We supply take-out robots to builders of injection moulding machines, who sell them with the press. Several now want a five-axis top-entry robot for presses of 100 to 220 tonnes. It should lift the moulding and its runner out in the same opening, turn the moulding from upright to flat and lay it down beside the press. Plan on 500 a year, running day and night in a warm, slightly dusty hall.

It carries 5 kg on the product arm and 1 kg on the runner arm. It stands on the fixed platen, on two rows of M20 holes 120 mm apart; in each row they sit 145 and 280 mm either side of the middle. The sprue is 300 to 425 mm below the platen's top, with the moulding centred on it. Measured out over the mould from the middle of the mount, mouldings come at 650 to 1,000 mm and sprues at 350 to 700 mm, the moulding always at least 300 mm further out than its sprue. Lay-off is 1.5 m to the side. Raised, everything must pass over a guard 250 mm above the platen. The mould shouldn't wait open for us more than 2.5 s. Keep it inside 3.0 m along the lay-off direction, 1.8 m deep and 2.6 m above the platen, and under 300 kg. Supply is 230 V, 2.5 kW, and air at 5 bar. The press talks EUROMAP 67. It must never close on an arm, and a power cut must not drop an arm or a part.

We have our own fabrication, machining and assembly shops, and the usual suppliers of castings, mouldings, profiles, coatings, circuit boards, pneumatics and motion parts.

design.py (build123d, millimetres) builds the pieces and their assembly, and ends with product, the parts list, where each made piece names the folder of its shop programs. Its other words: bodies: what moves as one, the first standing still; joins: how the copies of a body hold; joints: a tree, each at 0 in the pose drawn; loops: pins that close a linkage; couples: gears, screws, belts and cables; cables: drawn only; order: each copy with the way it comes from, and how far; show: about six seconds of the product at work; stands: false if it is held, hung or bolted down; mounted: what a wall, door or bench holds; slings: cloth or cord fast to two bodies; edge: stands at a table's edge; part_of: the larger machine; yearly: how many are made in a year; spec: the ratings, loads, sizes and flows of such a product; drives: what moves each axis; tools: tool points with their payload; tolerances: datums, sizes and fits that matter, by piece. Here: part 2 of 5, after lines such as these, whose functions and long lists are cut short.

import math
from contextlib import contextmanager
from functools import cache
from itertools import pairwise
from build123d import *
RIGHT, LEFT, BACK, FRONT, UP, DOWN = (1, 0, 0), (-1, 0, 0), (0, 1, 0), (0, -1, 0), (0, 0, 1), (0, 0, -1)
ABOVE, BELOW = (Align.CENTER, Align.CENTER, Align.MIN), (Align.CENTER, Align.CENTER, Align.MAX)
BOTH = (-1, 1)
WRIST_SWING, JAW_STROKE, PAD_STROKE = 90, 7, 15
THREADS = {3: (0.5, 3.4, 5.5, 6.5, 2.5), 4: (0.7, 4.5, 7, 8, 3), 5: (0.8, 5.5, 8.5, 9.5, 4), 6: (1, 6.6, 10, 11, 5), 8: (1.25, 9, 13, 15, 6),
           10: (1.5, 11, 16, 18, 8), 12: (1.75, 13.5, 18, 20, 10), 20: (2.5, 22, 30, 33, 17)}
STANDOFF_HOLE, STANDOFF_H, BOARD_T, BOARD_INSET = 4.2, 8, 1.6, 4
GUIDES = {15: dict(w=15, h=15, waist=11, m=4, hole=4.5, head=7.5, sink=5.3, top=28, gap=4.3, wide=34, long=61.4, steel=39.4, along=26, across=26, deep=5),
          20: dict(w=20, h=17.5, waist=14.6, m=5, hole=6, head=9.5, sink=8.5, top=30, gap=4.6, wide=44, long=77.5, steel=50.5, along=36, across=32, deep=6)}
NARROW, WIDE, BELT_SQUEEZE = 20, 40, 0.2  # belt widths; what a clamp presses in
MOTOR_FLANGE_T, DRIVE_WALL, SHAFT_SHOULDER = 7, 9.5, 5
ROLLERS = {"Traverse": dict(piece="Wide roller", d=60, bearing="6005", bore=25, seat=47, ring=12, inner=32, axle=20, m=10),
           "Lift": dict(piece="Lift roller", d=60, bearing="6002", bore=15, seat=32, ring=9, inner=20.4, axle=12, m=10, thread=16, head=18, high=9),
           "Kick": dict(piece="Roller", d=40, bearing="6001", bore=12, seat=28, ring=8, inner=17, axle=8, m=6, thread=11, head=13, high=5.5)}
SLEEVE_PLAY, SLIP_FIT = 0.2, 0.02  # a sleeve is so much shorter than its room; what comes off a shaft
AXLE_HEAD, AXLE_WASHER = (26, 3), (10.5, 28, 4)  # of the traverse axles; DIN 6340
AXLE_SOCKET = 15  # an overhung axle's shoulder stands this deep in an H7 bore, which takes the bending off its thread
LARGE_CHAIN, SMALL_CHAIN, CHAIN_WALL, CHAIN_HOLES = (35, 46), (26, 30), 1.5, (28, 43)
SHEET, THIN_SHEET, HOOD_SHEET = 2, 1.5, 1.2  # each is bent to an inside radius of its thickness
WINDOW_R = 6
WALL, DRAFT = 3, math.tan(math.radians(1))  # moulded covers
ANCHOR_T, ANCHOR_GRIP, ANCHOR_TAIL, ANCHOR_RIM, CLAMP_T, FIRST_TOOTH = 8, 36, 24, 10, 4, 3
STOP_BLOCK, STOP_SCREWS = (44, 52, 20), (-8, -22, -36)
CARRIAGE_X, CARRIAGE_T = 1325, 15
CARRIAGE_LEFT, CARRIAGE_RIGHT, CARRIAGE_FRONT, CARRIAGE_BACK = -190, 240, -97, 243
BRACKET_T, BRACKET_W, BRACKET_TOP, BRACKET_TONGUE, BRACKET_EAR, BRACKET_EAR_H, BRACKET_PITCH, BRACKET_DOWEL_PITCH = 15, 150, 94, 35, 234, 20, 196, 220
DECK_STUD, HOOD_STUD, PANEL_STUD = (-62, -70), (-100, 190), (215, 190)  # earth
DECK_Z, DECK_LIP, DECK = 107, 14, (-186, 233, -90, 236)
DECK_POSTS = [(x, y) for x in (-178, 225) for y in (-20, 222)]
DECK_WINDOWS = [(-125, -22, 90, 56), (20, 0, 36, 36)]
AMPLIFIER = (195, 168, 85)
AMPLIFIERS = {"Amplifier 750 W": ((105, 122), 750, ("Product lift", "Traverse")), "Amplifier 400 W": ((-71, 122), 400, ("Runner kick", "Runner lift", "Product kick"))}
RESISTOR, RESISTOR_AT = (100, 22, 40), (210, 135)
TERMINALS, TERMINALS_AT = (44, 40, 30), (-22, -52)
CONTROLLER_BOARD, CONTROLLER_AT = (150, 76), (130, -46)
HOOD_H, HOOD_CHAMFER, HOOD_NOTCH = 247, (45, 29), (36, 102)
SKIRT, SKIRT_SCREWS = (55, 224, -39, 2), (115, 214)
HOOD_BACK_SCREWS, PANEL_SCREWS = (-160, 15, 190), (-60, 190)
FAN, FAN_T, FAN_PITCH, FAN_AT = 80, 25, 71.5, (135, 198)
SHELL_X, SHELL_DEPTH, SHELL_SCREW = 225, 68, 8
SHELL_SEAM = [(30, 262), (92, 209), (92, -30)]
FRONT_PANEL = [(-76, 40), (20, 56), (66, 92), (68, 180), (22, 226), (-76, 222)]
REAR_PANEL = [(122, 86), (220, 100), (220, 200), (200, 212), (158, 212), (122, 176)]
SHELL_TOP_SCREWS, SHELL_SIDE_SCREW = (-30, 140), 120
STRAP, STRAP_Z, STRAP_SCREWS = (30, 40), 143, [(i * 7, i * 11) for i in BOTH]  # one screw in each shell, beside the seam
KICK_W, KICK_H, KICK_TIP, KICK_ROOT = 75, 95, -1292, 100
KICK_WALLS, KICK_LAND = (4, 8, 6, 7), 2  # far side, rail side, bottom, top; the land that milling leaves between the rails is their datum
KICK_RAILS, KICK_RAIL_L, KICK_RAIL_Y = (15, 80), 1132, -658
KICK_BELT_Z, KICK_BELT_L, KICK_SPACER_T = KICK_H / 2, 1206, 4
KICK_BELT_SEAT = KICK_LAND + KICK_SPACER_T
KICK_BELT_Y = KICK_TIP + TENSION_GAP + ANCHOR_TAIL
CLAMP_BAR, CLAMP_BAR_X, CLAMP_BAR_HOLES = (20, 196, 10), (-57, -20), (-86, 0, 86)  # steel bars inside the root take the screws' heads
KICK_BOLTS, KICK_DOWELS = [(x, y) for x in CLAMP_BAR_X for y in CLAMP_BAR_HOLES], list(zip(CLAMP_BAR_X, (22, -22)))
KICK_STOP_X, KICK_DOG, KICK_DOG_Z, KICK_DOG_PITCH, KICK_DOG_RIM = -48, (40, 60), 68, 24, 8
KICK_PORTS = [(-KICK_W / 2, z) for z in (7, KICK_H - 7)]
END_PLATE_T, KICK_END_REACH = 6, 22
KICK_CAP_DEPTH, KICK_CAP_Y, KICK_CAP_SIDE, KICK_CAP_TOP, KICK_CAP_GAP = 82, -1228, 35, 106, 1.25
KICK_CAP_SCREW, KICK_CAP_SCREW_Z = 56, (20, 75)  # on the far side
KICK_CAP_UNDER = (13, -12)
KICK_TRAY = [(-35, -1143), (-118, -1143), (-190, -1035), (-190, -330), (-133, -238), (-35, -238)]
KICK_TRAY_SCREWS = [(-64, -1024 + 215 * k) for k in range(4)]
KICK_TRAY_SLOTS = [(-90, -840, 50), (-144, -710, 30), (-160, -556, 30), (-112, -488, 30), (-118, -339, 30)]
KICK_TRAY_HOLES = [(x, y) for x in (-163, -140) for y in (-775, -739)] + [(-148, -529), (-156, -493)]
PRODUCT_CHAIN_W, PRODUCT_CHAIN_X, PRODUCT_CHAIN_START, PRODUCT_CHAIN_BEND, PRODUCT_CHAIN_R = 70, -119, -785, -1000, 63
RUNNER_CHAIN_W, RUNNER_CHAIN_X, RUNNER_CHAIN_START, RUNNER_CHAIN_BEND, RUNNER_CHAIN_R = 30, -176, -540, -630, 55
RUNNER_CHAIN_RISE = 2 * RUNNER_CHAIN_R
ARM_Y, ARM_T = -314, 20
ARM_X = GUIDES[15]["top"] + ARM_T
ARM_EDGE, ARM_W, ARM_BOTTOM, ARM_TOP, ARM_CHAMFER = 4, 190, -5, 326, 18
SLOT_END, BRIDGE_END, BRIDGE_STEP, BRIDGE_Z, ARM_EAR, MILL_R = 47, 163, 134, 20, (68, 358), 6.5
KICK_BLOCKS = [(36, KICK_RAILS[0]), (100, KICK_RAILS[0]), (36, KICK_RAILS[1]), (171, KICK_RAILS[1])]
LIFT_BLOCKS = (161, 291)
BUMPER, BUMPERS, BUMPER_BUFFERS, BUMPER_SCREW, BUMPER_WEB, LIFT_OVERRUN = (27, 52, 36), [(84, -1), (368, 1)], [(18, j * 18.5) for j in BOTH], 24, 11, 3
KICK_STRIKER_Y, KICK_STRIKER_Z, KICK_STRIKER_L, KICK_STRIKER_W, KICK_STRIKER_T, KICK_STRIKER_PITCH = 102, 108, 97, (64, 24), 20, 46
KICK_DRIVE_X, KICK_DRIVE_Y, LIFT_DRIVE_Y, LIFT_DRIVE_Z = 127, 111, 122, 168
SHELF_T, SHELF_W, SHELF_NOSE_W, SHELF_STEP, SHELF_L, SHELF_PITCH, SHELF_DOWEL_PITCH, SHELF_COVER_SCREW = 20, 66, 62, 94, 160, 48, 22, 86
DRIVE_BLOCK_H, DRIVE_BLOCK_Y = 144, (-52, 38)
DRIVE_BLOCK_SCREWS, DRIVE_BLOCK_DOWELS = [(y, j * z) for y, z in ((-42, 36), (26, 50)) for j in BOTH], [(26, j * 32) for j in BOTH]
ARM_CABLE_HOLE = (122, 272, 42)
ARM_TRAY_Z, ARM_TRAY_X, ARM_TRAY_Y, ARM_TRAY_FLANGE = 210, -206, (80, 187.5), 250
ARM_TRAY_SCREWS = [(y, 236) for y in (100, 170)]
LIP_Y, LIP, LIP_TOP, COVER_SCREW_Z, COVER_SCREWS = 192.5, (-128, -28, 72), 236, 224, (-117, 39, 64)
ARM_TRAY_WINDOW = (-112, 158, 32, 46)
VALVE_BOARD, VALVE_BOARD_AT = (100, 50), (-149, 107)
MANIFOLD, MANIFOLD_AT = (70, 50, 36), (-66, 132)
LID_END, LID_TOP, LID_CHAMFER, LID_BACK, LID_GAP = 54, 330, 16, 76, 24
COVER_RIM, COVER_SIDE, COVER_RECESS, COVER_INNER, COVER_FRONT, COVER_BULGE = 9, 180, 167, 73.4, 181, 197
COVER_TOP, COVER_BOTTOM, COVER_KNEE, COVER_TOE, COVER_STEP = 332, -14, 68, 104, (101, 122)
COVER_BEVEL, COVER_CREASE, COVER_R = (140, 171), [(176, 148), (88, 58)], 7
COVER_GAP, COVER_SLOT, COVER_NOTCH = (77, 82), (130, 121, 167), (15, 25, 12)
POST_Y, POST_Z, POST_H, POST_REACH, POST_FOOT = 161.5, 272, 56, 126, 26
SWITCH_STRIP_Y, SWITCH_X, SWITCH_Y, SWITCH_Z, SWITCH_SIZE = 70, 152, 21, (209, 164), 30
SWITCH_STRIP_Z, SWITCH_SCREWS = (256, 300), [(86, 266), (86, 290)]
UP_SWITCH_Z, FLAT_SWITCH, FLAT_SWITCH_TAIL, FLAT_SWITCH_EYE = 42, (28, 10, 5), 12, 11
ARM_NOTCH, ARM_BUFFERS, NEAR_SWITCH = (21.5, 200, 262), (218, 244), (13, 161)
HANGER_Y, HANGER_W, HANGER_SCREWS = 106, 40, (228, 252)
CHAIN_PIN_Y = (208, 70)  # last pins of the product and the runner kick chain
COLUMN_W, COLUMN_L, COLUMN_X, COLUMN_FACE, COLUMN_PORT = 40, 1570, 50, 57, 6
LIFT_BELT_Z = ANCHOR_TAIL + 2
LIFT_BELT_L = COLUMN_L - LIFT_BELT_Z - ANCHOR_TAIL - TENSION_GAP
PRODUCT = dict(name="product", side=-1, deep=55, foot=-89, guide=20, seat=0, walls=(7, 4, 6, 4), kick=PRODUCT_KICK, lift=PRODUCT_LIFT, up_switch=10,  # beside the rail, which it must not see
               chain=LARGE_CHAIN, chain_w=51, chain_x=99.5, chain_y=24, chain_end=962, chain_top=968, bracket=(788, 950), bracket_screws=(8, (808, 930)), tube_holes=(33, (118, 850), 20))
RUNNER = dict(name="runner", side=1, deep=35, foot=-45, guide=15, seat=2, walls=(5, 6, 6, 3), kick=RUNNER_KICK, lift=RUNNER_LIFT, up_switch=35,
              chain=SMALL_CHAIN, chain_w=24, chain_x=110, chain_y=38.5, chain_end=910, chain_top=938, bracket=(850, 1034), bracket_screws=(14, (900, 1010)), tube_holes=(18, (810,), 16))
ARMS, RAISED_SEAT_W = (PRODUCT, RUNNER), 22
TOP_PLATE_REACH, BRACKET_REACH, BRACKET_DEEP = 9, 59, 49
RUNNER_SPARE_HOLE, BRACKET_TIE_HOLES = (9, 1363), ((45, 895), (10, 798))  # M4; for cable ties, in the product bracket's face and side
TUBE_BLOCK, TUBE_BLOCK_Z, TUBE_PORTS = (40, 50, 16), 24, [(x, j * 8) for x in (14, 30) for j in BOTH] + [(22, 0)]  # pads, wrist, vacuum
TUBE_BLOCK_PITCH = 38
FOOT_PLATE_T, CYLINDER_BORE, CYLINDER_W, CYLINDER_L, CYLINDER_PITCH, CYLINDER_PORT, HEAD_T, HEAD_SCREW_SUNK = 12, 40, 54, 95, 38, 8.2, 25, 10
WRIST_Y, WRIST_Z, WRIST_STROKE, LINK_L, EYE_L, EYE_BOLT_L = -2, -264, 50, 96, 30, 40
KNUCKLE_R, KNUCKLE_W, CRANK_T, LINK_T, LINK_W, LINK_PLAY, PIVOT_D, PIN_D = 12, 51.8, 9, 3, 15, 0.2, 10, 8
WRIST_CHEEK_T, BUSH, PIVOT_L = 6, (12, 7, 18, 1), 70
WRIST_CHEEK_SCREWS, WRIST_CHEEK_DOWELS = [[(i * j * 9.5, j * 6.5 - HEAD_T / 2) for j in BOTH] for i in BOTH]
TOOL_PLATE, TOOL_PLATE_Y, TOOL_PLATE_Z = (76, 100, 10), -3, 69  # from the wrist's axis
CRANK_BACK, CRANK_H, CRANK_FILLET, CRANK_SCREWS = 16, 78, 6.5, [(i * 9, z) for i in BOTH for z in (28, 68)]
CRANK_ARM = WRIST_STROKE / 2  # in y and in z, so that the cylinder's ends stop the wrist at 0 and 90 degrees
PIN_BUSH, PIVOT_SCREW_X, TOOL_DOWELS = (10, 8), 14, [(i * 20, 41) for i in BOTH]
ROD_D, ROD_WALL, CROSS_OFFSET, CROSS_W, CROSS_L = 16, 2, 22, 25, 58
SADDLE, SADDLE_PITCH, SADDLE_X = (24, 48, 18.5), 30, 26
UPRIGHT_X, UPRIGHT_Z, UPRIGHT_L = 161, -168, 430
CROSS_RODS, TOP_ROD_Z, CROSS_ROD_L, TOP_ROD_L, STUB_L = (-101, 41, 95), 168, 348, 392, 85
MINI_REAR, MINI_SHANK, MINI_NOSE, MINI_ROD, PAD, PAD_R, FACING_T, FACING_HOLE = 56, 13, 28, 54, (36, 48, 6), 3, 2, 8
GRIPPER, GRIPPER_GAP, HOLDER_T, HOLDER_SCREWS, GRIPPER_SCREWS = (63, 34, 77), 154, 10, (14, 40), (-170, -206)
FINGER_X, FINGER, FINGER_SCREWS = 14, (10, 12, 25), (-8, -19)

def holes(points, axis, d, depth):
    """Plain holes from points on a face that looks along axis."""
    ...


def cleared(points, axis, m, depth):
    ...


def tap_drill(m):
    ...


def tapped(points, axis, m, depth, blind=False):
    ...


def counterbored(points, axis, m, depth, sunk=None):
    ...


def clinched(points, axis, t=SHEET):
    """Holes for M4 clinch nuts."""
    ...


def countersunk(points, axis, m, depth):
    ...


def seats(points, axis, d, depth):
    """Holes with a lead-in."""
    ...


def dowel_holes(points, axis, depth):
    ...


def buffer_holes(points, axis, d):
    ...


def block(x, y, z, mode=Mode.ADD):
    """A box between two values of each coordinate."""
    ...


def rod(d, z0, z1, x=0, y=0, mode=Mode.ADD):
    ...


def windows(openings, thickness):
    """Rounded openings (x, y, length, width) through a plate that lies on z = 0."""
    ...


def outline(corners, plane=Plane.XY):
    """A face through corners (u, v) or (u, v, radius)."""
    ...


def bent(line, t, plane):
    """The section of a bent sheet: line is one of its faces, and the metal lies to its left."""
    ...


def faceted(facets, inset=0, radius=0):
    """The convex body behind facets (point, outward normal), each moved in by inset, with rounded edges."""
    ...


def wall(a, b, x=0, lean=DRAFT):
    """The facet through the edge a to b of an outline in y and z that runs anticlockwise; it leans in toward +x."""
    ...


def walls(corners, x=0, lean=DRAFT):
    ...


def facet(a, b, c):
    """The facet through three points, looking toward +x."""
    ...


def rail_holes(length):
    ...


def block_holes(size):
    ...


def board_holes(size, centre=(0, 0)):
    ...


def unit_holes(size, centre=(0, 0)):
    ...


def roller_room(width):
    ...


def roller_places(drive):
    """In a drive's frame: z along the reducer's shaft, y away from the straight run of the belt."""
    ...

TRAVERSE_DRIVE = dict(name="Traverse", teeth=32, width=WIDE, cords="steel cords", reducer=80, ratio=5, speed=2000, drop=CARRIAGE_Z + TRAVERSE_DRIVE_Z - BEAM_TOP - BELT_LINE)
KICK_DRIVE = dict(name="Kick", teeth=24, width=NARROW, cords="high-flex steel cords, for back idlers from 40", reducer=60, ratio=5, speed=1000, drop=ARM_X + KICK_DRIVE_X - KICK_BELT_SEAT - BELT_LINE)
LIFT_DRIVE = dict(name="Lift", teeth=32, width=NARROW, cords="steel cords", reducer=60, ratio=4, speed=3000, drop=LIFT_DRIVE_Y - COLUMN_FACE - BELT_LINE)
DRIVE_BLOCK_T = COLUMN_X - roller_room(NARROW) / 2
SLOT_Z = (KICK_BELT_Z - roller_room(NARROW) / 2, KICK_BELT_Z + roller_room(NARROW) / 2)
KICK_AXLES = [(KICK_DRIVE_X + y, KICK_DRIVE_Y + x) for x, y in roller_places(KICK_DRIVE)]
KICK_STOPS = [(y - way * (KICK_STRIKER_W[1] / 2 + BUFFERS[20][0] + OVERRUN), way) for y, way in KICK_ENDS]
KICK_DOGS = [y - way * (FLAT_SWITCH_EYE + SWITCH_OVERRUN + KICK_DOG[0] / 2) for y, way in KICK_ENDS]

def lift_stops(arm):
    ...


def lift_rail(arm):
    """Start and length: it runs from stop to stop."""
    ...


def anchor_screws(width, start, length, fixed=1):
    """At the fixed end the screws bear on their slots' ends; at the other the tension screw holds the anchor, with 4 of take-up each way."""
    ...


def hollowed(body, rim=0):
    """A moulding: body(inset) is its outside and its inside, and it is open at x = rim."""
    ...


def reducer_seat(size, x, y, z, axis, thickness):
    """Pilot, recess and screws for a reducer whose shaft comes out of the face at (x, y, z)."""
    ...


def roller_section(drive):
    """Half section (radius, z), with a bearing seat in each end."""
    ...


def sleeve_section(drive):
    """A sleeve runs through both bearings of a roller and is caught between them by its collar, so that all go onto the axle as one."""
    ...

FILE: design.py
def revolved(section):
    with BuildPart() as body:
        revolve(outline(section, Plane.XZ), Axis.Z)
    return body.part


def make_wide_roller():
    return revolved(roller_section(TRAVERSE_DRIVE))


def make_lift_roller():
    return revolved(roller_section(LIFT_DRIVE))


def make_roller():
    return revolved(roller_section(KICK_DRIVE))


def make_traverse_sleeve():
    return revolved(sleeve_section(TRAVERSE_DRIVE))


def make_lift_sleeve():
    return revolved(sleeve_section(LIFT_DRIVE))


def make_kick_sleeve():
    return revolved(sleeve_section(KICK_DRIVE))


WIDE_AXLE_L, WIDE_AXLE_THREAD = BRACKET_T - AXLE_HEAD[1] + roller_room(WIDE) - 1, 16  # it ends inside the sleeve, which its screw clamps to the bracket


def make_wide_axle():
    """Its head lies below z = 0."""
    r, (head, high) = (ROLLERS["Traverse"]["axle"] - SLIP_FIT) / 2, AXLE_HEAD
    with BuildPart() as pin:
        revolve(outline([(0, -high), (head / 2, -high), (head / 2, 0), (r, 0), (r, WIDE_AXLE_L - 1), (r - 1, WIDE_AXLE_L), (0, WIDE_AXLE_L)], Plane.XZ), Axis.Z)
        tapped([(0, 0, WIDE_AXLE_L)], UP, ROLLERS["Traverse"]["m"], WIDE_AXLE_THREAD, blind=True)
    return pin.part


DECK_UNIT_HOLES = [p for centre, *_ in AMPLIFIERS.values() for p in unit_holes(AMPLIFIER, centre)] + unit_holes(RESISTOR, RESISTOR_AT) + unit_holes(TERMINALS, TERMINALS_AT)


def make_deck():
    x0, x1, y0, y1 = DECK
    with BuildPart() as deck:
        extrude(bent([(y0, DECK_LIP), (y0, 0), (y1, 0), (y1, DECK_LIP)], SHEET, Plane.YZ.offset(x0)), x1 - x0, dir=RIGHT)
        windows(DECK_WINDOWS, SHEET)
        cleared([(*p, SHEET) for p in DECK_POSTS], UP, 5, SHEET)
        clinched([(*p, SHEET) for p in DECK_UNIT_HOLES], UP)
        cleared([(*DECK_STUD, SHEET)], UP, 4, SHEET)
        holes([(*p, SHEET) for p in board_holes(CONTROLLER_BOARD, CONTROLLER_AT)], UP, STANDOFF_HOLE, SHEET)
    return deck.part


HOOD_FRONT, HOOD_BACK = CARRIAGE_FRONT - HOOD_SHEET, CARRIAGE_BACK + HOOD_SHEET
HOOD_LINE = [(HOOD_BACK, -CARRIAGE_T), (HOOD_BACK, HOOD_H - HOOD_CHAMFER[1]), (HOOD_BACK - HOOD_CHAMFER[0], HOOD_H), (HOOD_FRONT, HOOD_H), (HOOD_FRONT, -CARRIAGE_T)]
# screws of the two end shells: point on the hood, the way that face looks
SHELL_SCREWS = [[((SHELL_X + SHELL_SCREW, y, HOOD_H), UP), ((SHELL_X + SHELL_SCREW, side, SHELL_SIDE_SCREW), axis)]
                for y, side, axis in zip(SHELL_TOP_SCREWS, (HOOD_FRONT, HOOD_BACK), (FRONT, BACK))]


def make_hood():
    t, middle = HOOD_SHEET, -CARRIAGE_T / 2
    with BuildPart() as hood:
        extrude(bent(HOOD_LINE, t, Plane.YZ.offset(CARRIAGE_LEFT)), CARRIAGE_RIGHT - CARRIAGE_LEFT, dir=RIGHT)
        block((CARRIAGE_LEFT, HOOD_NOTCH[0]), (HOOD_FRONT, CARRIAGE_FRONT), (-CARRIAGE_T, HOOD_NOTCH[1]), Mode.SUBTRACT)  # kick beam, belt and cables
        cleared([(x, HOOD_FRONT, middle) for x in SKIRT_SCREWS], FRONT, 4, t)
        cleared([(x, HOOD_BACK, middle) for x in HOOD_BACK_SCREWS] + [(HOOD_STUD[0], HOOD_BACK, HOOD_STUD[1])], BACK, 4, t)
        for point, axis in SHELL_SCREWS[0] + SHELL_SCREWS[1]:
            clinched([point], axis, t)
        with BuildSketch(Plane.XZ.offset(-HOOD_BACK)):
            with Locations((110, 165)):
                with GridLocations(12, 1, 14, 1):
                    SlotOverall(60, 5, rotation=90)  # air outlet
        extrude(amount=t, mode=Mode.SUBTRACT)
    return hood.part


def make_end_panel():
    """Closes the housing's far end and carries the fan."""
    with BuildPart() as panel:
        extrude(outline([(*p, 2) for p in HOOD_LINE], Plane.YZ), THIN_SHEET, dir=LEFT)
        cleared([(0, y, -CARRIAGE_T / 2) for y in PANEL_SCREWS] + [(0, *PANEL_STUD)], RIGHT, 4, THIN_SHEET)
        cleared([(0, FAN_AT[0] + i * FAN_PITCH / 2, FAN_AT[1] + j * FAN_PITCH / 2) for i in BOTH for j in BOTH], RIGHT, 4, THIN_SHEET)
        with BuildSketch(Plane.YZ):
            for k in range(-4, 5):
                with Locations((FAN_AT[0] + 8 * k, FAN_AT[1])):
                    SlotOverall(round(2 * math.sqrt(38 ** 2 - (8 * k) ** 2)), 5, rotation=90)
        extrude(amount=-THIN_SHEET, mode=Mode.SUBTRACT)
    return panel.part


def make_skirt():
    x0, x1, z0, z1 = SKIRT
    with BuildPart() as skirt:
        extrude(outline([(x0, z0, 2), (x1, z0, 2), (x1, z1, 2), (x0, z1, 2)], Plane.XZ), THIN_SHEET, dir=FRONT)
        cleared([(x, 0, -CARRIAGE_T / 2) for x in SKIRT_SCREWS], BACK, 4, THIN_SHEET)
    return skirt.part


@cache
def shell_body(inset):
    """Both end shells of the housing as one; the rim lies on x = 0."""
    grow, low = WALL + 0.4, -CARRIAGE_T - 2
    front, back, top = HOOD_FRONT - grow, HOOD_BACK + grow, HOOD_H + grow
    rim = [(front, low), (back, low), (back, top - HOOD_CHAMFER[1] - 1), (back - HOOD_CHAMFER[0] - 2, top), (front, top)]
    chin = facet((SHELL_DEPTH, front, 15), (SHELL_DEPTH, 90, 47), (SHELL_DEPTH - 18, front, low))
    bevels = [wall(a, b, SHELL_DEPTH - 16, 1.4) for a, b in pairwise(rim[1:] + rim[:1])]
    with BuildPart() as body:
        add(faceted([*walls(rim), *bevels, chin, ((SHELL_DEPTH, 0, 0), RIGHT), ((-20, 0, 0), LEFT)], inset, 5))
        for panel in (FRONT_PANEL, REAR_PANEL):  # sunk panels with sloping sides
            add(faceted([*walls(panel, SHELL_DEPTH, -1.5), ((SHELL_DEPTH - 4, 0, 0), LEFT), ((SHELL_DEPTH + 2, 0, 0), RIGHT)], -inset), mode=Mode.SUBTRACT)
    return body.part


def shell_half(body, which):
    """What lies before (0) or behind (1) the seam of the two shells."""
    a, b, c = SHELL_SEAM
    with BuildPart() as half:
        add(body)
        if which == 0:
            add(faceted([wall(c, b), wall(b, a)], 0.3), mode=Mode.INTERSECT)
        else:
            add(faceted([wall(c, b, lean=-DRAFT), wall(b, a, lean=-DRAFT)], -0.3), mode=Mode.SUBTRACT)
    return half.part


def shell_moulding(which):
    with BuildPart() as shell:
        add(shell_half(hollowed(shell_body), which))
        add(faceted([((CARRIAGE_RIGHT - SHELL_X + 1, 0, 0), RIGHT), ((0, 0, 4), (DRAFT, 0, 1))]), mode=Mode.SUBTRACT)  # room for the carriage plate
    return shell.part


def end_shell(which):
    with BuildPart() as shell:
        add(shell_moulding(which))
        for (x, y, z), axis in SHELL_SCREWS[which]:
            cleared([tuple(Vector(x - SHELL_X, y, z) + Vector(axis) * (WALL + 1))], axis, 4, WALL + 2)
        cleared([(SHELL_DEPTH, SHELL_SEAM[1][0] + STRAP_SCREWS[which][0], STRAP_Z + STRAP_SCREWS[which][1])], RIGHT, 4, WALL)
    return shell.part


def make_front_shell():
    return end_shell(0)


def make_rear_shell():
    return end_shell(1)


def make_seam_strap():
    """Lies behind the shells' seam and keeps its two edges flush."""
    with BuildPart() as strap:
        with BuildSketch():
            RectangleRounded(*STRAP, 3)
        extrude(amount=SHEET)
        clinched([(*p, SHEET) for p in STRAP_SCREWS], UP)
    return strap.part


# ================================================================ kick beam
def hollow_section(outer, room, ports, m):
    """An extruded section (u0, u1, v0, v1) with one room and screw ports at the core size of thread m."""
    def rectangle(u0, u1, v0, v1, radius):
        with Locations(((u0 + u1) / 2, (v0 + v1) / 2)):
            return RectangleRounded(abs(u1 - u0), abs(v1 - v0), radius, mode=Mode.PRIVATE)

    with BuildSketch() as void:
        add(rectangle(*room, 2))
        with Locations(*ports):
            Circle(m / 2 + 2.5, mode=Mode.SUBTRACT)
    with BuildSketch() as section:
        add(rectangle(*outer, 2))
        add(void.sketch, mode=Mode.SUBTRACT)
        with Locations(*ports):
            Circle(tap_drill(m) / 2, mode=Mode.SUBTRACT)
    return section.sketch


def kick_section():
    far, near, bottom, top = KICK_WALLS
    return hollow_section((-KICK_W, KICK_LAND, 0, KICK_H), (far - KICK_W, -near, bottom, KICK_H - top), KICK_PORTS, 6)


def make_kick_beam():
    far, near, bottom, top = KICK_WALLS
    anchors = [(KICK_LAND, y, KICK_BELT_Z + z) for y, z in anchor_screws(NARROW, KICK_BELT_Y, KICK_BELT_L, -1)]
    with BuildPart() as beam:
        extrude(Plane.XZ.offset(-KICK_ROOT) * kick_section(), KICK_ROOT - KICK_TIP, dir=FRONT)
        for seat in ((0, KICK_RAILS[0] + GUIDES[15]["w"] / 2), (KICK_RAILS[1] - GUIDES[15]["w"] / 2, KICK_H)):
            block((0, KICK_LAND), (KICK_TIP, KICK_ROOT), seat, Mode.SUBTRACT)
        tapped([(0, KICK_RAIL_Y + u, z) for z in KICK_RAILS for u in rail_holes(KICK_RAIL_L)], RIGHT, 4, near)
        tapped(anchors, RIGHT, 5, near + KICK_LAND)
        tapped([(KICK_STOP_X, y + way * u, KICK_H) for y, way in KICK_STOPS for u in STOP_SCREWS], UP, 6, top)
        tapped([(-KICK_W, y + j * KICK_DOG_PITCH / 2, KICK_DOG_Z) for y in KICK_DOGS for j in BOTH], LEFT, 5, far)
        tapped([(x, KICK_TIP, z) for x, z in KICK_PORTS], FRONT, 6, 16)
        cleared([(x, y, 0) for x, y in KICK_BOLTS], DOWN, 8, bottom)
        holes([(x, y, KICK_H) for x, y in KICK_BOLTS], UP, THREADS[8][3], top)  # for the screws and their driver
        dowel_holes([(x, y, 0) for x, y in KICK_DOWELS], DOWN, bottom)
        tapped([(x, y, 0) for x, y in KICK_TRAY_SCREWS], DOWN, 5, bottom)
        tapped([(-KICK_W, KICK_CAP_Y - KICK_CAP_SCREW, z) for z in KICK_CAP_SCREW_Z], LEFT, 4, far)
        tapped([(KICK_CAP_UNDER[1], KICK_CAP_Y - KICK_CAP_UNDER[0], 0)], DOWN, 4, bottom)
    return beam.part


def make_clamp_bar():
    with BuildPart() as bar:
        Box(*CLAMP_BAR, align=ABOVE)
        cleared([(0, y, CLAMP_BAR[2]) for y in CLAMP_BAR_HOLES], UP, 8, CLAMP_BAR[2])
    return bar.part


def make_kick_dog():
    """What a kick's switches see: it stands out along y from its two screws."""
    wide, long = KICK_DOG
    with BuildPart() as dog:
        with BuildSketch():
            with Locations((0, long / 2 - KICK_DOG_RIM)):
                RectangleRounded(wide, long, 3)
        extrude(amount=SHEET)
        cleared([(i * KICK_DOG_PITCH / 2, 0, SHEET) for i in BOTH], UP, 5, SHEET)
    return dog.part


def make_kick_end_plate():
    with BuildPart() as plate:
        extrude(outline([(-KICK_W, 0, 3), (KICK_END_REACH, 0, 3), (KICK_END_REACH, KICK_H, 3), (-KICK_W, KICK_H, 3)], Plane.XZ), END_PLATE_T, dir=FRONT)
        countersunk([(x, -END_PLATE_T, z) for x, z in KICK_PORTS], FRONT, 6, END_PLATE_T)
        cleared([(KICK_BELT_SEAT + ANCHOR_T / 2, 0, KICK_BELT_Z)], BACK, 4, END_PLATE_T)
    return plate.part


def kick_cap_body(inset):
    """Pulled toward +x, which is the beam's tip; y runs as the carriage's x."""
    grow = WALL + KICK_CAP_GAP
    rim = [(-KICK_W - grow, -grow), (KICK_CAP_SIDE, -grow), (KICK_CAP_SIDE, KICK_CAP_TOP), (-KICK_W - grow, KICK_CAP_TOP)]
    brow = facet((KICK_CAP_DEPTH, 0, 72), (KICK_CAP_DEPTH, 10, 72), (KICK_CAP_DEPTH - 7, 0, KICK_CAP_TOP))
    return faceted([*walls(rim), brow, ((KICK_CAP_DEPTH, 0, 0), RIGHT), ((-20, 0, 0), LEFT)], inset, 5)


def kick_cap_moulding():
    y = KICK_CAP_UNDER[1]
    with BuildPart() as cap:
        add(hollowed(kick_cap_body))
        for j in BOTH:  # two crush ribs without draft bear on the beam beside the lower screw
            block((0, KICK_CAP_DEPTH - 14), (y + j * 3, y + j * 5), (-KICK_CAP_GAP - 1, -0.1))
    return cap.part


def make_kick_cap():
    with BuildPart() as cap:
        add(kick_cap_moulding())
        cleared([(KICK_CAP_SCREW, -KICK_W - WALL - 2, z) for z in KICK_CAP_SCREW_Z], FRONT, 4, WALL + 2)
        cleared([(*KICK_CAP_UNDER, -WALL - 2)], DOWN, 4, WALL + 2)
    return cap.part


def make_kick_tray():
    chains = [(x, y + u, 0) for x, y in ((PRODUCT_CHAIN_X, PRODUCT_CHAIN_START), (RUNNER_CHAIN_X, RUNNER_CHAIN_START)) for u in CHAIN_HOLES]
    with BuildPart() as tray:
        extrude(outline([(*p, 4) for p in KICK_TRAY]), SHEET, dir=DOWN)
        cleared([(*p, 0) for p in KICK_TRAY_SCREWS], UP, 5, SHEET)
        cleared([(*p, 0) for p in KICK_TRAY_HOLES], UP, 6, SHEET)
        clinched(chains, UP)
        with BuildSketch():
            for x, y, length in KICK_TRAY_SLOTS:  # for cable ties
                with Locations((x, y)):
                    SlotOverall(length, 9, rotation=90)
        extrude(amount=-SHEET, mode=Mode.SUBTRACT)
    return tray.part


# ================================================================ arm units: drawn for the runner side, mirrored for the product side
def handed(part, arm):
    with BuildPart() as piece:
        add(part)
        if arm["side"] < 0:
            mirror(about=Plane.XZ, mode=Mode.REPLACE)
    return piece.part


def rail_line(arm):
    return COLUMN_FACE - arm["deep"] / 2


def lift_block_holes(arm):
    return [(rail_line(arm) + v, z + u) for z in LIFT_BLOCKS for u, v in block_holes(arm["guide"])]


KICK_BLOCK_HOLES = [(y + u, z + v) for y, z in KICK_BLOCKS for u, v in block_holes(15)]
SHELF_SCREWS, SHELF_DOWELS = [[(KICK_DRIVE_Y + j * pitch / 2, SLOT_Z[1] + SHELF_T / 2) for j in BOTH] for pitch in (SHELF_PITCH, SHELF_DOWEL_PITCH)]
PLATE_DOWELS = SHELF_DOWELS + [(LIFT_DRIVE_Y + y, LIFT_DRIVE_Z + z) for y, z in DRIVE_BLOCK_DOWELS]
KICK_STRIKER_SCREWS = [(KICK_STRIKER_Y + j * KICK_STRIKER_PITCH / 2, KICK_STRIKER_Z) for j in BOTH]
NEAR_DOG_SCREWS = [(NEAR_SWITCH[0], NEAR_SWITCH[1] + j * KICK_DOG_PITCH / 2) for j in BOTH]
POST_SCREWS = [(POST_Y + 17, POST_Z + j * 18) for j in BOTH]


def bumper_screws(arm):
    return [(rail_line(arm) + y, z - way * BUMPER_SCREW) for z, way in BUMPERS for _, y in BUMPER_BUFFERS]


def arm_plate(arm):
    (low, high), (ear_y, ear_z), (notch, z0, z1), axle = SLOT_Z, ARM_EAR, ARM_NOTCH, ROLLERS["Kick"]
    corners = [(ARM_EDGE, ARM_BOTTOM, 2), (BRIDGE_STEP, ARM_BOTTOM, 2), (BRIDGE_STEP, BRIDGE_Z, MILL_R), (BRIDGE_END, BRIDGE_Z, 2), (BRIDGE_END, low, 2), (SLOT_END, low, MILL_R), (SLOT_END, high, MILL_R),
               (ARM_W, high, 2), (ARM_W, ARM_TOP - ARM_CHAMFER), (ARM_W - ARM_CHAMFER, ARM_TOP), (ear_y, ARM_TOP, MILL_R), (ear_y, ear_z, 2), (ARM_EDGE, ear_z, 2)]
    if arm is PRODUCT:
        corners += [(ARM_EDGE, z1, 2), (notch, z1, MILL_R), (notch, z0, MILL_R), (ARM_EDGE, z0, 2)]
    with BuildPart() as plate:
        extrude(outline(corners, Plane.YZ), ARM_T, dir=LEFT)
        holes([(0, LIFT_DRIVE_Y, LIFT_DRIVE_Z)], RIGHT, LIFT_DRIVE["reducer"] + 2, ARM_T)
        holes([(0, *ARM_CABLE_HOLE[:2])], RIGHT, ARM_CABLE_HOLE[2], ARM_T)
        counterbored([(0, *p) for p in KICK_BLOCK_HOLES], RIGHT, 4, ARM_T)
        counterbored([(0, *p) for p in KICK_STRIKER_SCREWS], RIGHT, 8, ARM_T)
        counterbored([(-ARM_T, *p) for p in lift_block_holes(arm)], LEFT, GUIDES[arm["guide"]]["m"], ARM_T)
        cleared([(-ARM_T, *p) for p in bumper_screws(arm)], LEFT, 8, ARM_T)
        counterbored([(-ARM_T, *p) for p in SHELF_SCREWS], LEFT, 6, ARM_T)
        dowel_holes([(0, *p) for p in PLATE_DOWELS], RIGHT, ARM_T)
        tapped([(0, LIFT_DRIVE_Y + y, LIFT_DRIVE_Z + z) for y, z in DRIVE_BLOCK_SCREWS], RIGHT, 6, ARM_T)
        tapped([(0, *p) for p in ARM_TRAY_SCREWS + POST_SCREWS + SWITCH_SCREWS], RIGHT, 5, ARM_T)
        tapped([(0, arm["up_switch"], UP_SWITCH_Z)], RIGHT, 3, 9, blind=True)
        for (x, y), z in zip(KICK_AXLES, (ARM_BOTTOM, BRIDGE_Z)):  # the rollers' axles cross the slot
            seats([(x, y, z)], DOWN, axle["axle"], low - z)
            tapped([(x, y, high)], DOWN, axle["m"], 13, blind=True)
        if arm is PRODUCT:
            buffer_holes([(-ARM_T / 2, notch, z) for z in ARM_BUFFERS], FRONT, 20)
            tapped([(-ARM_T, *NEAR_SWITCH)], LEFT, 3, 7, blind=True)
        else:
            tapped([(-ARM_T, *p) for p in NEAR_DOG_SCREWS], LEFT, 5, 10, blind=True)
    return handed(plate.part, arm)


def make_product_plate():
    return arm_plate(PRODUCT)


def make_runner_plate():
    return arm_plate(RUNNER)


def make_bumper():
    """Lies on the arm plate at x = 0, astride the column's rail; its buffers hang from z = 0."""
    high, wide, long = BUMPER
    with BuildPart() as bumper:
        block((0, high), (-wide / 2, wide / 2), (0, long))
        block((BUMPER_WEB, high), (-RAISED_SEAT_W / 2, RAISED_SEAT_W / 2), (0, long), Mode.SUBTRACT)
        tapped([(high, y, BUMPER_SCREW) for _, y in BUMPER_BUFFERS], RIGHT, 8, high)
        buffer_holes([(*p, 0) for p in BUMPER_BUFFERS], DOWN, 15)
    return bumper.part


KICK_BUFFER = (KICK_STOP_X - ARM_X + ARM_T, KICK_STRIKER_W[1] / 2, 0)


def make_kick_striker():
    """Stands out from the arm plate's inner face at x = 0, with a buffer on its side and a switch on its tip. It is turned over for the other arm."""
    root, tip = [w / 2 for w in KICK_STRIKER_W]
    side = [(0, root), (-22, root, 6), (KICK_BUFFER[0] + 16, tip, 10), (-KICK_STRIKER_L, tip, 2)]
    with BuildPart() as striker:
        extrude(outline(side + [(c[0], -c[1], *c[2:]) for c in side[::-1]]), KICK_STRIKER_T / 2, both=True)
        tapped([(0, j * KICK_STRIKER_PITCH / 2, 0) for j in BOTH], RIGHT, 8, 15, blind=True)
        tapped([(-KICK_STRIKER_L, 0, 0)], LEFT, 3, 7, blind=True)
        buffer_holes([KICK_BUFFER], BACK, 20)
    return striker.part


def make_kick_shelf():
    """Stands out from the arm plate at x = 0; the belt runs under z = 0."""
    root, nose = SHELF_W / 2, SHELF_NOSE_W / 2
    side = [(0, root), (SHELF_STEP, root), (SHELF_STEP + 12, nose), (SHELF_L, nose, 14)]
    with BuildPart() as shelf:
        extrude(outline(side + [(c[0], -c[1], *c[2:]) for c in side[::-1]]), SHELF_T, dir=UP)
        block((SHELF_STEP, SHELF_L), (-root, root), (DRIVE_WALL, SHELF_T), Mode.SUBTRACT)
        reducer_seat(KICK_DRIVE["reducer"], KICK_DRIVE_X, 0, 0, DOWN, DRIVE_WALL)
        tapped([(0, j * SHELF_PITCH / 2, SHELF_T / 2) for j in BOTH], LEFT, 6, 14, blind=True)
        dowel_holes([(0, j * SHELF_DOWEL_PITCH / 2, SHELF_T / 2) for j in BOTH], LEFT, 10)
        for axis in (FRONT, BACK):  # for the cover of either arm
            tapped([(SHELF_COVER_SCREW, axis[1] * root, SHELF_T / 2)], axis, 4, 9, blind=True)
    return shelf.part

def make_drive_block():
    """In the lift drive's frame, with the belt's side on z = 0."""
    half, (y0, y1) = DRIVE_BLOCK_H / 2, DRIVE_BLOCK_Y
    with BuildPart() as body:
        extrude(outline([(-half, y0, 4), (half, y0, 4), (half, y1, 4), (-half, y1, 4)]), DRIVE_BLOCK_T, dir=DOWN)
        reducer_seat(LIFT_DRIVE["reducer"], 0, 0, 0, UP, DRIVE_BLOCK_T)
        seats([(x, y, 0) for x, y in roller_places(LIFT_DRIVE)], UP, ROLLERS["Lift"]["axle"], AXLE_SOCKET)
        tapped([(x, y, 0) for x, y in roller_places(LIFT_DRIVE)], UP, ROLLERS["Lift"]["m"], DRIVE_BLOCK_T)
        dowel_holes([(x, y, -DRIVE_BLOCK_T) for y, x in DRIVE_BLOCK_DOWELS], DOWN, 10)
        counterbored([(x, y, 0) for y, x in DRIVE_BLOCK_SCREWS], UP, 6, DRIVE_BLOCK_T)
    return body.part


def arm_tray(arm):
    t, floor, (y0, y1) = SHEET, ARM_TRAY_Z + SHEET, ARM_TRAY_Y
    lip0, lip1, lip2 = LIP
    with BuildPart() as tray:
        extrude(bent([(ARM_TRAY_X, ARM_TOP - ARM_CHAMFER), (ARM_TRAY_X, ARM_TRAY_Z), (-ARM_T, ARM_TRAY_Z), (-ARM_T, ARM_TRAY_FLANGE)], t, Plane.XZ.offset(-y0)), y1 - y0, dir=BACK)
        extrude(bent([(y1 - 5, ARM_TRAY_Z), (LIP_Y, ARM_TRAY_Z), (LIP_Y, LIP_TOP)], t, Plane.YZ.offset(lip0)), lip1 - lip0, dir=RIGHT)
        block((lip1, lip2), (LIP_Y - t, LIP_Y), (floor + 5, LIP_TOP))  # the lip runs on under both covers
        with BuildSketch(Plane.XY.offset(ARM_TRAY_Z)):
            with Locations(ARM_TRAY_WINDOW[:2]):
                RectangleRounded(*ARM_TRAY_WINDOW[2:], WINDOW_R)
        extrude(amount=t, mode=Mode.SUBTRACT)
        cleared([(-ARM_T, *p) for p in ARM_TRAY_SCREWS], RIGHT, 5, t)
        clinched([(x, LIP_Y, COVER_SCREW_Z) for x in COVER_SCREWS], BACK)
        clinched([(*p, floor) for p in unit_holes(MANIFOLD, MANIFOLD_AT)], UP)
        holes([(*p, floor) for p in board_holes(VALVE_BOARD, VALVE_BOARD_AT)], UP, STANDOFF_HOLE, t)
        if arm is PRODUCT:
            clinched([(PRODUCT_CHAIN_X - ARM_X, CHAIN_PIN_Y[0] - u, floor) for u in CHAIN_HOLES], UP)
        else:
            clinched([(ARM_TRAY_X, HANGER_Y, z) for z in HANGER_SCREWS], LEFT)
    return handed(tray.part, arm)


def make_product_tray():
    return arm_tray(PRODUCT)


def make_runner_tray():
    return arm_tray(RUNNER)


def tray_lid(arm):
    t, front, hem = THIN_SHEET, LIP_Y + THIN_SHEET, ARM_TRAY_Z + 4
    line = [(front, hem), (front, LID_TOP - LID_CHAMFER), (front - LID_CHAMFER, LID_TOP), (LID_BACK, LID_TOP), (LID_BACK, hem)]
    with BuildPart() as lid:
        extrude(bent(line, t, Plane.YZ.offset(ARM_TRAY_X)), LID_END - ARM_TRAY_X, dir=RIGHT)
        block((-ARM_T - LID_GAP, LID_END), (LID_BACK, LID_BACK + 4 * t), (hem, LID_TOP), Mode.SUBTRACT)  # passes over the arm plate and its switches' leads
        cleared([(x, front, COVER_SCREW_Z) for x in COVER_SCREWS[:2]], BACK, 4, t)
        if arm is PRODUCT:  # the kick chain comes in here
            block((ARM_TRAY_X, PRODUCT_CHAIN_X - ARM_X + PRODUCT_CHAIN_W / 2 + 2), (LIP_Y, front), (hem, hem + LARGE_CHAIN[0] + 2), Mode.SUBTRACT)
    return handed(lid.part, arm)


def make_product_lid():
    return tray_lid(PRODUCT)


def make_runner_lid():
    return tray_lid(RUNNER)


@cache
def cover_body(inset):
    """The faceted drive cover of an arm, pulled toward +x."""
    slope = (COVER_KNEE - COVER_BOTTOM) / (COVER_FRONT - COVER_TOE)
    knee = (COVER_BULGE, COVER_KNEE + slope * (COVER_BULGE - COVER_FRONT))
    rim = [(COVER_INNER, COVER_BOTTOM), (COVER_TOE, COVER_BOTTOM), knee, (COVER_BULGE, COVER_TOP - LID_CHAMFER), (COVER_BULGE - LID_CHAMFER, COVER_TOP), (COVER_INNER, COVER_TOP)]
    bevel = facet((COVER_BEVEL[0], COVER_BULGE - 2, 0), (COVER_BEVEL[0], COVER_BULGE - 2, 1), (COVER_SIDE, COVER_BEVEL[1], 0))
    brow = wall(rim[4], rim[5], COVER_SIDE - 9, 2)
    step = [wall((COVER_FRONT, 1), (COVER_FRONT, 0), lean=-DRAFT), wall((COVER_BULGE, COVER_STEP[1]), (COVER_FRONT, COVER_STEP[0]), lean=-DRAFT)]
    recess = [((COVER_RECESS, 0, 0), LEFT), wall(*COVER_CREASE, COVER_SIDE, -1.2)]
    with BuildPart() as body:
        add(faceted([*walls(rim), bevel, brow, ((COVER_SIDE, 0, 0), RIGHT), ((-20, 0, 0), LEFT)], inset, COVER_R))
        add(faceted(step, -inset), mode=Mode.SUBTRACT)
        add(faceted(recess, -inset), mode=Mode.SUBTRACT)
    return body.part


@cache
def cover_moulding():
    reach, y0, y1 = COVER_SLOT
    column_gap = [((COVER_GAP[0], 0, 0), RIGHT), ((COVER_GAP[0], COVER_GAP[1], 0), (DRAFT, 1, 0))]
    lid_gap = [((LID_END + 1, 0, 0), RIGHT), ((LID_END, 0, ARM_TRAY_Z + 3), (DRAFT, 0, -1))]
    chain_slot = [((reach, 0, 0), RIGHT), ((reach, y0, 0), (DRAFT, -1, 0)), ((reach, y1, 0), (DRAFT, 1, 0)), ((0, 0, COVER_TOP - 20), DOWN)]
    x0, x1, z = COVER_NOTCH
    toe_notch = [facet((x0, 0, z), (x0, 1, z), (x1, 0, COVER_BOTTOM)), ((x0, 0, z), (DRAFT, 0, 1))]
    with BuildPart() as cover:
        add(hollowed(cover_body, COVER_RIM))
        for gap in (column_gap, lid_gap, chain_slot, toe_notch):
            add(faceted(gap), mode=Mode.SUBTRACT)
    return cover.part


def arm_cover(arm):
    with BuildPart() as cover:
        add(cover_moulding())
        cleared([(COVER_SCREWS[2], COVER_BULGE, COVER_SCREW_Z)], BACK, 4, WALL + 3)
        cleared([(SHELF_COVER_SCREW, COVER_INNER, SLOT_Z[1] + SHELF_T / 2)], FRONT, 4, WALL + 3)
    return handed(cover.part, arm)


def make_product_cover():
    return arm_cover(PRODUCT)


def make_runner_cover():
    return arm_cover(RUNNER)


def make_chain_post():
    """Holds the fixed end of an upright chain. It is turned over for the other arm, and has the holes of both."""
    heights = [u - sum(CHAIN_HOLES) / 2 for u in CHAIN_HOLES]
    with BuildPart() as post:
        extrude(bent([(0, POST_FOOT), (0, 0), (POST_REACH, 0)], SHEET, Plane.XY), POST_H / 2, both=True)
        cleared([(SHEET, y - POST_Y, z - POST_Z) for y, z in POST_SCREWS], RIGHT, 5, SHEET)
        clinched([(arm["chain_x"], SHEET, z) for arm in ARMS for z in heights], BACK)
    return post.part


def switch_holes():
    return [(SWITCH_Y + j * 10, z) for z in SWITCH_Z for j in BOTH]


def make_switch_bracket():
    """Reaches round the product column and shows the two pressure switches between the covers."""
    (z0, z1), edge = SWITCH_STRIP_Z, SWITCH_Y - SWITCH_SIZE / 2
    with BuildPart() as bracket:
        extrude(bent([(0, SWITCH_SCREWS[0][0] + 8), (0, SWITCH_STRIP_Y), (SWITCH_X - SHEET, SWITCH_STRIP_Y), (SWITCH_X - SHEET, edge)], SHEET, Plane.XY.offset(z0)), z1 - z0, dir=UP)
        block((SWITCH_X - SHEET, SWITCH_X), (edge, edge + SWITCH_SIZE), (SWITCH_Z[1] - SWITCH_SIZE / 2, z0))
        cleared([(SHEET, *p) for p in SWITCH_SCREWS], RIGHT, 5, SHEET)
        cleared([(SWITCH_X, *p) for p in switch_holes()], RIGHT, 3, SHEET)
    return handed(bracket.part, PRODUCT)


def make_switch_shim():
    """Brings an arm's up switch within range."""
    long, wide, _ = FLAT_SWITCH
    with BuildPart() as shim:
        with BuildSketch():
            with Locations((long / 2 - FLAT_SWITCH_TAIL, 0)):
                RectangleRounded(long, wide, 1)
        extrude(amount=SHEET)
        cleared([(0, 0, SHEET)], UP, 3, SHEET)
    return shim.part


def make_chain_hanger():
    """Hangs from the runner tray's end wall and carries the moving end of the runner's kick chain."""
    x = RUNNER_CHAIN_X - ARM_X
    with BuildPart() as hanger:
        extrude(bent([(x - RUNNER_CHAIN_W / 2, RUNNER_CHAIN_RISE - SHEET), (ARM_TRAY_X, RUNNER_CHAIN_RISE - SHEET), (ARM_TRAY_X, HANGER_SCREWS[1] + 10)], SHEET, Plane.XZ.offset(-HANGER_Y)), HANGER_W / 2, both=True)
        cleared([(ARM_TRAY_X, HANGER_Y, z) for z in HANGER_SCREWS], RIGHT, 4, SHEET)
        clinched([(x, CHAIN_PIN_Y[1] + u, RUNNER_CHAIN_RISE) for u in CHAIN_HOLES], UP)
    return hanger.part


# ================================================================ columns: the belt face lies on y = 0 and looks toward +y, before mirroring
def column_ports(arm):
    return [(0, -COLUMN_PORT), (0, COLUMN_PORT - arm["deep"])]


def column_section(arm):
    half, deep, (rail, outer, belt, back) = COLUMN_W / 2, arm["deep"], arm["walls"]
    with BuildSketch() as section:
        add(hollow_section((-half, half, -deep, 0), (rail - half, half - outer, back - deep, -belt), column_ports(arm), 5))
        if arm["seat"]:
            with Locations((-half, -deep / 2)):
                Rectangle(2 * arm["seat"], RAISED_SEAT_W)  # raised seat for the smaller rail
    return section.sketch


def column(arm):
    half, middle, (rail, outer, belt, back) = COLUMN_W / 2, -arm["deep"] / 2, arm["walls"]
    (start, length), seat = lift_rail(arm), -COLUMN_W / 2 - arm["seat"]
    tube_y, tube_z, tube_d = arm["tube_holes"]
    screw_y, screw_z = arm["bracket_screws"]
    with BuildPart() as body:
        extrude(column_section(arm), COLUMN_L, dir=UP)
        tapped([(seat, middle, start + length / 2 + u) for u in rail_holes(length)], LEFT, GUIDES[arm["guide"]]["m"], rail + arm["seat"])
        tapped([(seat, middle, z + way * u) for z, way in lift_stops(arm) for u in STOP_SCREWS], LEFT, 6, rail + arm["seat"])
        tapped([(x, 0, z) for z, x in anchor_screws(NARROW, LIFT_BELT_Z, LIFT_BELT_L)], BACK, 5, belt + 2)
        tapped([(*p, COLUMN_L) for p in column_ports(arm)], UP, 5, 14)
        seats([(half, -tube_y, z) for z in tube_z], RIGHT, tube_d, outer)  # the air tubes run inside
        tapped([(half, -screw_y, z) for z in screw_z], RIGHT, 4, outer + 3)
        if arm is PRODUCT:
            tapped([(*p, 0) for p in column_ports(arm)], DOWN, 5, 14)
            tapped([(half, middle + j * TUBE_BLOCK_PITCH / 2, TUBE_BLOCK_Z + TUBE_BLOCK[2] / 2) for j in BOTH], RIGHT, 4, outer + 3)
        else:
            tapped([(half, middle, z) for z in HOLDER_SCREWS], RIGHT, 5, outer)
            tapped([(RUNNER_SPARE_HOLE[0], -arm["deep"], RUNNER_SPARE_HOLE[1])], FRONT, 4, back + 2)
    return handed(body.part, arm)


def make_product_column():
    return column(PRODUCT)


def make_runner_column():
    return column(RUNNER)


def top_plate(arm):
    half = COLUMN_W / 2
    with BuildPart() as plate:
        extrude(outline([(-half, -arm["deep"], 2), (half, -arm["deep"], 2), (half, TOP_PLATE_REACH, 2), (-half, TOP_PLATE_REACH, 2)]), END_PLATE_T, dir=UP)
        countersunk([(*p, END_PLATE_T) for p in column_ports(arm)], UP, 5, END_PLATE_T)
        cleared([(0, ANCHOR_T / 2, END_PLATE_T)], UP, 4, END_PLATE_T)
    return handed(plate.part, arm)


def make_product_top_plate():
    return top_plate(PRODUCT)


def make_runner_top_plate():
    return top_plate(RUNNER)


def chain_seat(arm):
    """y of the face on the column's bracket that takes the chain's moving end."""
    return arm["chain_y"] - COLUMN_FACE - arm["side"] * arm["chain"][0] / 2


def chain_bracket_holes(arm, y):
    clinched([(arm["chain_x"] - COLUMN_X, y, arm["chain_end"] - u) for u in CHAIN_HOLES], BACK)
    cleared([(COLUMN_W / 2 + SHEET, -arm["bracket_screws"][0], z) for z in arm["bracket_screws"][1]], RIGHT, 4, SHEET)


def make_product_chain_bracket():
    half, face, (z0, z1) = COLUMN_W / 2, chain_seat(PRODUCT), PRODUCT["bracket"]
    side, back = half + BRACKET_REACH - SHEET, face + SHEET - BRACKET_DEEP
    with BuildPart() as bracket:
        extrude(bent([(half, 0), (half, face), (side, face), (side, back)], SHEET, Plane.XY.offset(z0)), z1 - z0, dir=UP)
        extrude(outline([(back, z0), (back + 26, z0), (back, z0 + 66)], Plane.YZ.offset(side)), SHEET, dir=RIGHT, mode=Mode.SUBTRACT)
        chain_bracket_holes(PRODUCT, face + SHEET)
        (x, upper), (y, lower) = BRACKET_TIE_HOLES
        cleared([(x, face + SHEET, upper)], BACK, 4, SHEET)
        cleared([(side + SHEET, face - y, lower)], RIGHT, 4, SHEET)
    return handed(bracket.part, PRODUCT)


def make_runner_chain_bracket():
    half, face, (z0, z1) = COLUMN_W / 2, chain_seat(RUNNER), RUNNER["bracket"]
    with BuildPart() as bracket:
        extrude(bent([(half, -4), (half, face - SHEET), (half + BRACKET_REACH - 5, face - SHEET)], SHEET, Plane.XY.offset(z0)), z1 - z0, dir=UP)
        chain_bracket_holes(RUNNER, face)
    return bracket.part


def make_tube_block():
    long, wide, high = TUBE_BLOCK
    with BuildPart() as body:
        block((0, long), (-wide / 2, wide / 2), (0, high))
        tapped([(*p, high) for p in TUBE_PORTS], UP, 5, high)  # M5 air ports
        counterbored([(long, j * TUBE_BLOCK_PITCH / 2, high / 2) for j in BOTH], RIGHT, 4, long)
    return body.part


# ================================================================ wrist
CYLINDER_HOLES = [(i * CYLINDER_PITCH / 2, j * CYLINDER_PITCH / 2) for i in BOTH for j in BOTH]
ROD_LINE = PRODUCT["deep"] / 2 - WRIST_Y  # from the wrist's axis to the cylinder's
HEAD_TOP = -FOOT_PLATE_T - CYLINDER_L - WRIST_Z
EYE_Z = math.sqrt(LINK_L ** 2 - (ROD_LINE - CRANK_ARM) ** 2) - CRANK_ARM


def make_foot_plate():
    deep = PRODUCT["deep"]
    with BuildPart() as plate:
        with BuildSketch():
            RectangleRounded(CYLINDER_W, deep, 3)
        extrude(amount=-FOOT_PLATE_T)
        counterbored([(x, y + deep / 2, -FOOT_PLATE_T) for x, y in column_ports(PRODUCT)], DOWN, 5, FOOT_PLATE_T)
        tapped([(*p, 0) for p in CYLINDER_HOLES], UP, 5, FOOT_PLATE_T)
    return plate.part


def make_wrist_head():
    with BuildPart() as head:
        Box(CYLINDER_W, CYLINDER_W, HEAD_T, align=BELOW)
        holes([(0, 0, 0)], UP, 20, HEAD_T)
        counterbored([(*p, -HEAD_T) for p in CYLINDER_HOLES], DOWN, 5, HEAD_T, HEAD_SCREW_SUNK)
        for axis in (LEFT, RIGHT):
            tapped([(axis[0] * CYLINDER_W / 2, y, z) for y, z in WRIST_CHEEK_SCREWS], axis, 5, 9.5, blind=True)
            dowel_holes([(axis[0] * CYLINDER_W / 2, y, z) for y, z in WRIST_CHEEK_DOWELS], axis, 12)
    return head.part


def make_wrist_cheek():
    """In y and z from the wrist's axis."""
    front, back, r = TOOL_PLATE_Y + TOOL_PLATE[2] + 0.5, ROD_LINE + CYLINDER_W / 2, KNUCKLE_R
    with BuildPart() as cheek:
        extrude(outline([(-r, -r, r - 1), (r + 6, -r, r), (back, 56, 20), (back, HEAD_TOP, 2), (front, HEAD_TOP, 2), (front, r, 3), (-r, r, r - 1)], Plane.YZ), WRIST_CHEEK_T / 2, both=True)
        for i in BOTH:  # the bush and the dowels go in from either side
            seats([(i * WRIST_CHEEK_T / 2, 0, 0)], (i, 0, 0), BUSH[0], WRIST_CHEEK_T / 2)
            dowel_holes([(i * WRIST_CHEEK_T / 2, ROD_LINE + y, HEAD_TOP + z) for y, z in WRIST_CHEEK_DOWELS], (i, 0, 0), WRIST_CHEEK_T / 2)
        cleared([(WRIST_CHEEK_T / 2, ROD_LINE + y, HEAD_TOP + z) for y, z in WRIST_CHEEK_SCREWS], RIGHT, 5, WRIST_CHEEK_T)
    return cheek.part


def make_wrist_crank():
    face, r = TOOL_PLATE_Y + TOOL_PLATE[2], KNUCKLE_R
    slant = (PIN_D + 1) * math.sqrt(2)  # half the lever's width, measured along y or z
    lever = [(-4, -r), (r - slant, -r, CRANK_FILLET), (CRANK_ARM, -CRANK_ARM - slant, PIN_D), (CRANK_ARM + slant, -CRANK_ARM, PIN_D), (CRANK_BACK, slant - CRANK_BACK, CRANK_FILLET), (CRANK_BACK, r / 2)]
    with BuildPart() as crank:
        extrude(outline([(-r, -r, r - 4), (CRANK_BACK, -r, r), (CRANK_BACK, CRANK_H, 2), (face, CRANK_H), (face, r, CRANK_FILLET), (-r, r, r - 1)], Plane.YZ), KNUCKLE_W / 2, both=True)
        extrude(outline(lever, Plane.YZ), CRANK_T / 2, both=True)
        seats([(KNUCKLE_W / 2, 0, 0)], RIGHT, PIVOT_D, KNUCKLE_W)
        seats([(CRANK_T / 2, CRANK_ARM, -CRANK_ARM)], RIGHT, PIN_BUSH[0], CRANK_T)
        tapped([(PIVOT_SCREW_X, -r, 0)], FRONT, 5, r)  # a set screw locks the pivot pin
        tapped([(x, face, z) for x, z in CRANK_SCREWS], FRONT, 5, CRANK_BACK - face)
        dowel_holes([(x, face, z) for x, z in TOOL_DOWELS], FRONT, CRANK_BACK - face)
    return crank.part


def make_wrist_link():
    with BuildPart() as link:
        with BuildSketch():
            SlotCenterPoint((LINK_L / 2, 0), (LINK_L, 0), LINK_W)
        extrude(amount=LINK_T)
        holes([(0, 0, LINK_T), (LINK_L, 0, LINK_T)], UP, PIN_D, LINK_T)
    return link.part


PIN_GRIP, CLIP_GROOVE = CRANK_T + 2 * (LINK_T + LINK_PLAY) + 0.1, (6, 0.75)  # DIN 6799 size 6
PIN_SECTION = [(0, -2.5), (5.5, -2.5), (6, -2), (6, 0), (PIN_D / 2 - 0.025, 0), (PIN_D / 2 - 0.025, PIN_GRIP + 2.5), (PIN_D / 2 - 0.5, PIN_GRIP + 3), (0, PIN_GRIP + 3)]


def make_link_pin():
    with BuildPart() as pin:
        revolve(outline(PIN_SECTION, Plane.XZ), Axis.Z)
        rod(2 * PIN_D, PIN_GRIP, PIN_GRIP + CLIP_GROOVE[1], mode=Mode.SUBTRACT)
        rod(CLIP_GROOVE[0], PIN_GRIP, PIN_GRIP + CLIP_GROOVE[1])
    return pin.part


SADDLES = [(i * SADDLE_X, z) for i in BOTH for z in CROSS_RODS[1:]]
SADDLE_SCREWS = [(x, z + j * SADDLE_PITCH / 2) for x, z in SADDLES for j in BOTH]


def make_tool_plate():
    """In x and z from the wrist's axis; the tool's face lies on y = 0."""
    wide, high, t = TOOL_PLATE
    with BuildPart() as plate:
        with BuildSketch(Plane.XZ):
            with Locations((0, TOOL_PLATE_Z)):
                RectangleRounded(wide, high, 3)
        extrude(amount=-t)
        counterbored([(x, 0, z) for x, z in CRANK_SCREWS], FRONT, 5, t)
        countersunk([(x, t, z) for x, z in SADDLE_SCREWS], BACK, 5, t)
        dowel_holes([(x, t, z) for x, z in TOOL_DOWELS], BACK, t)
    return plate.part


# ================================================================ tool frame and runner gripper
def saddle_section():
    _, high, deep = SADDLE
    with BuildSketch() as section:
        with Locations((0, 0.5 + deep / 2)):
            RectangleRounded(high, deep, 1)
        Circle(ROD_D / 2, mode=Mode.SUBTRACT)
    return section.sketch


def make_saddle_base():
    wide, _, deep = SADDLE
    with BuildPart() as saddle:
        extrude(Plane.YZ * saddle_section(), wide / 2, both=True)
        tapped([(0, j * SADDLE_PITCH / 2, deep + 0.5) for j in BOTH], UP, 5, deep)
    return saddle.part


def make_saddle_cap():
    """Stands 1 off its base, and squeezes a rod that lies along x."""
    wide, _, deep = SADDLE
    with BuildPart() as saddle:
        extrude(Plane.YZ * saddle_section(), wide / 2, both=True)
        counterbored([(0, j * SADDLE_PITCH / 2, deep + 0.5) for j in BOTH], UP, 5, deep)
    return saddle.part


def tool_rod(length):
    with BuildPart() as tube:
        with BuildSketch():
            Circle(ROD_D / 2)
            Circle(ROD_D / 2 - ROD_WALL, mode=Mode.SUBTRACT)
        extrude(amount=length)
    return tube.part


def make_upright_rod():
    return tool_rod(UPRIGHT_L)


def make_cross_rod():
    return tool_rod(CROSS_ROD_L)


def make_top_rod():
    return tool_rod(TOP_ROD_L)


def make_stub_rod():
    return tool_rod(STUB_L)


def make_pad():
    with BuildPart() as pad:
        with BuildSketch():
            RectangleRounded(*PAD[:2], PAD_R)
        extrude(amount=PAD[2])
        countersunk([(0, 0, PAD[2])], UP, 3, PAD[2])
    return pad.part


def make_pad_facing():
    with BuildPart() as facing:
        with BuildSketch():
            RectangleRounded(*PAD[:2], PAD_R)
            Circle(FACING_HOLE / 2, mode=Mode.SUBTRACT)
        extrude(amount=FACING_T)
    return facing.part


def make_gripper_holder():
    with BuildPart() as holder:
        with BuildSketch(Plane.YZ):
            with Locations((0, (HOLDER_SCREWS[1] + GRIPPER_SCREWS[1]) / 2)):
                RectangleRounded(GRIPPER[1], HOLDER_SCREWS[1] - GRIPPER_SCREWS[1] + 20, 4)
        extrude(amount=HOLDER_T)
        cleared([(HOLDER_T, 0, z) for z in HOLDER_SCREWS + GRIPPER_SCREWS], RIGHT, 5, HOLDER_T)
    return holder.part


JAW_TIP = JAW_STROKE - FINGER_X  # closed, the jaws meet
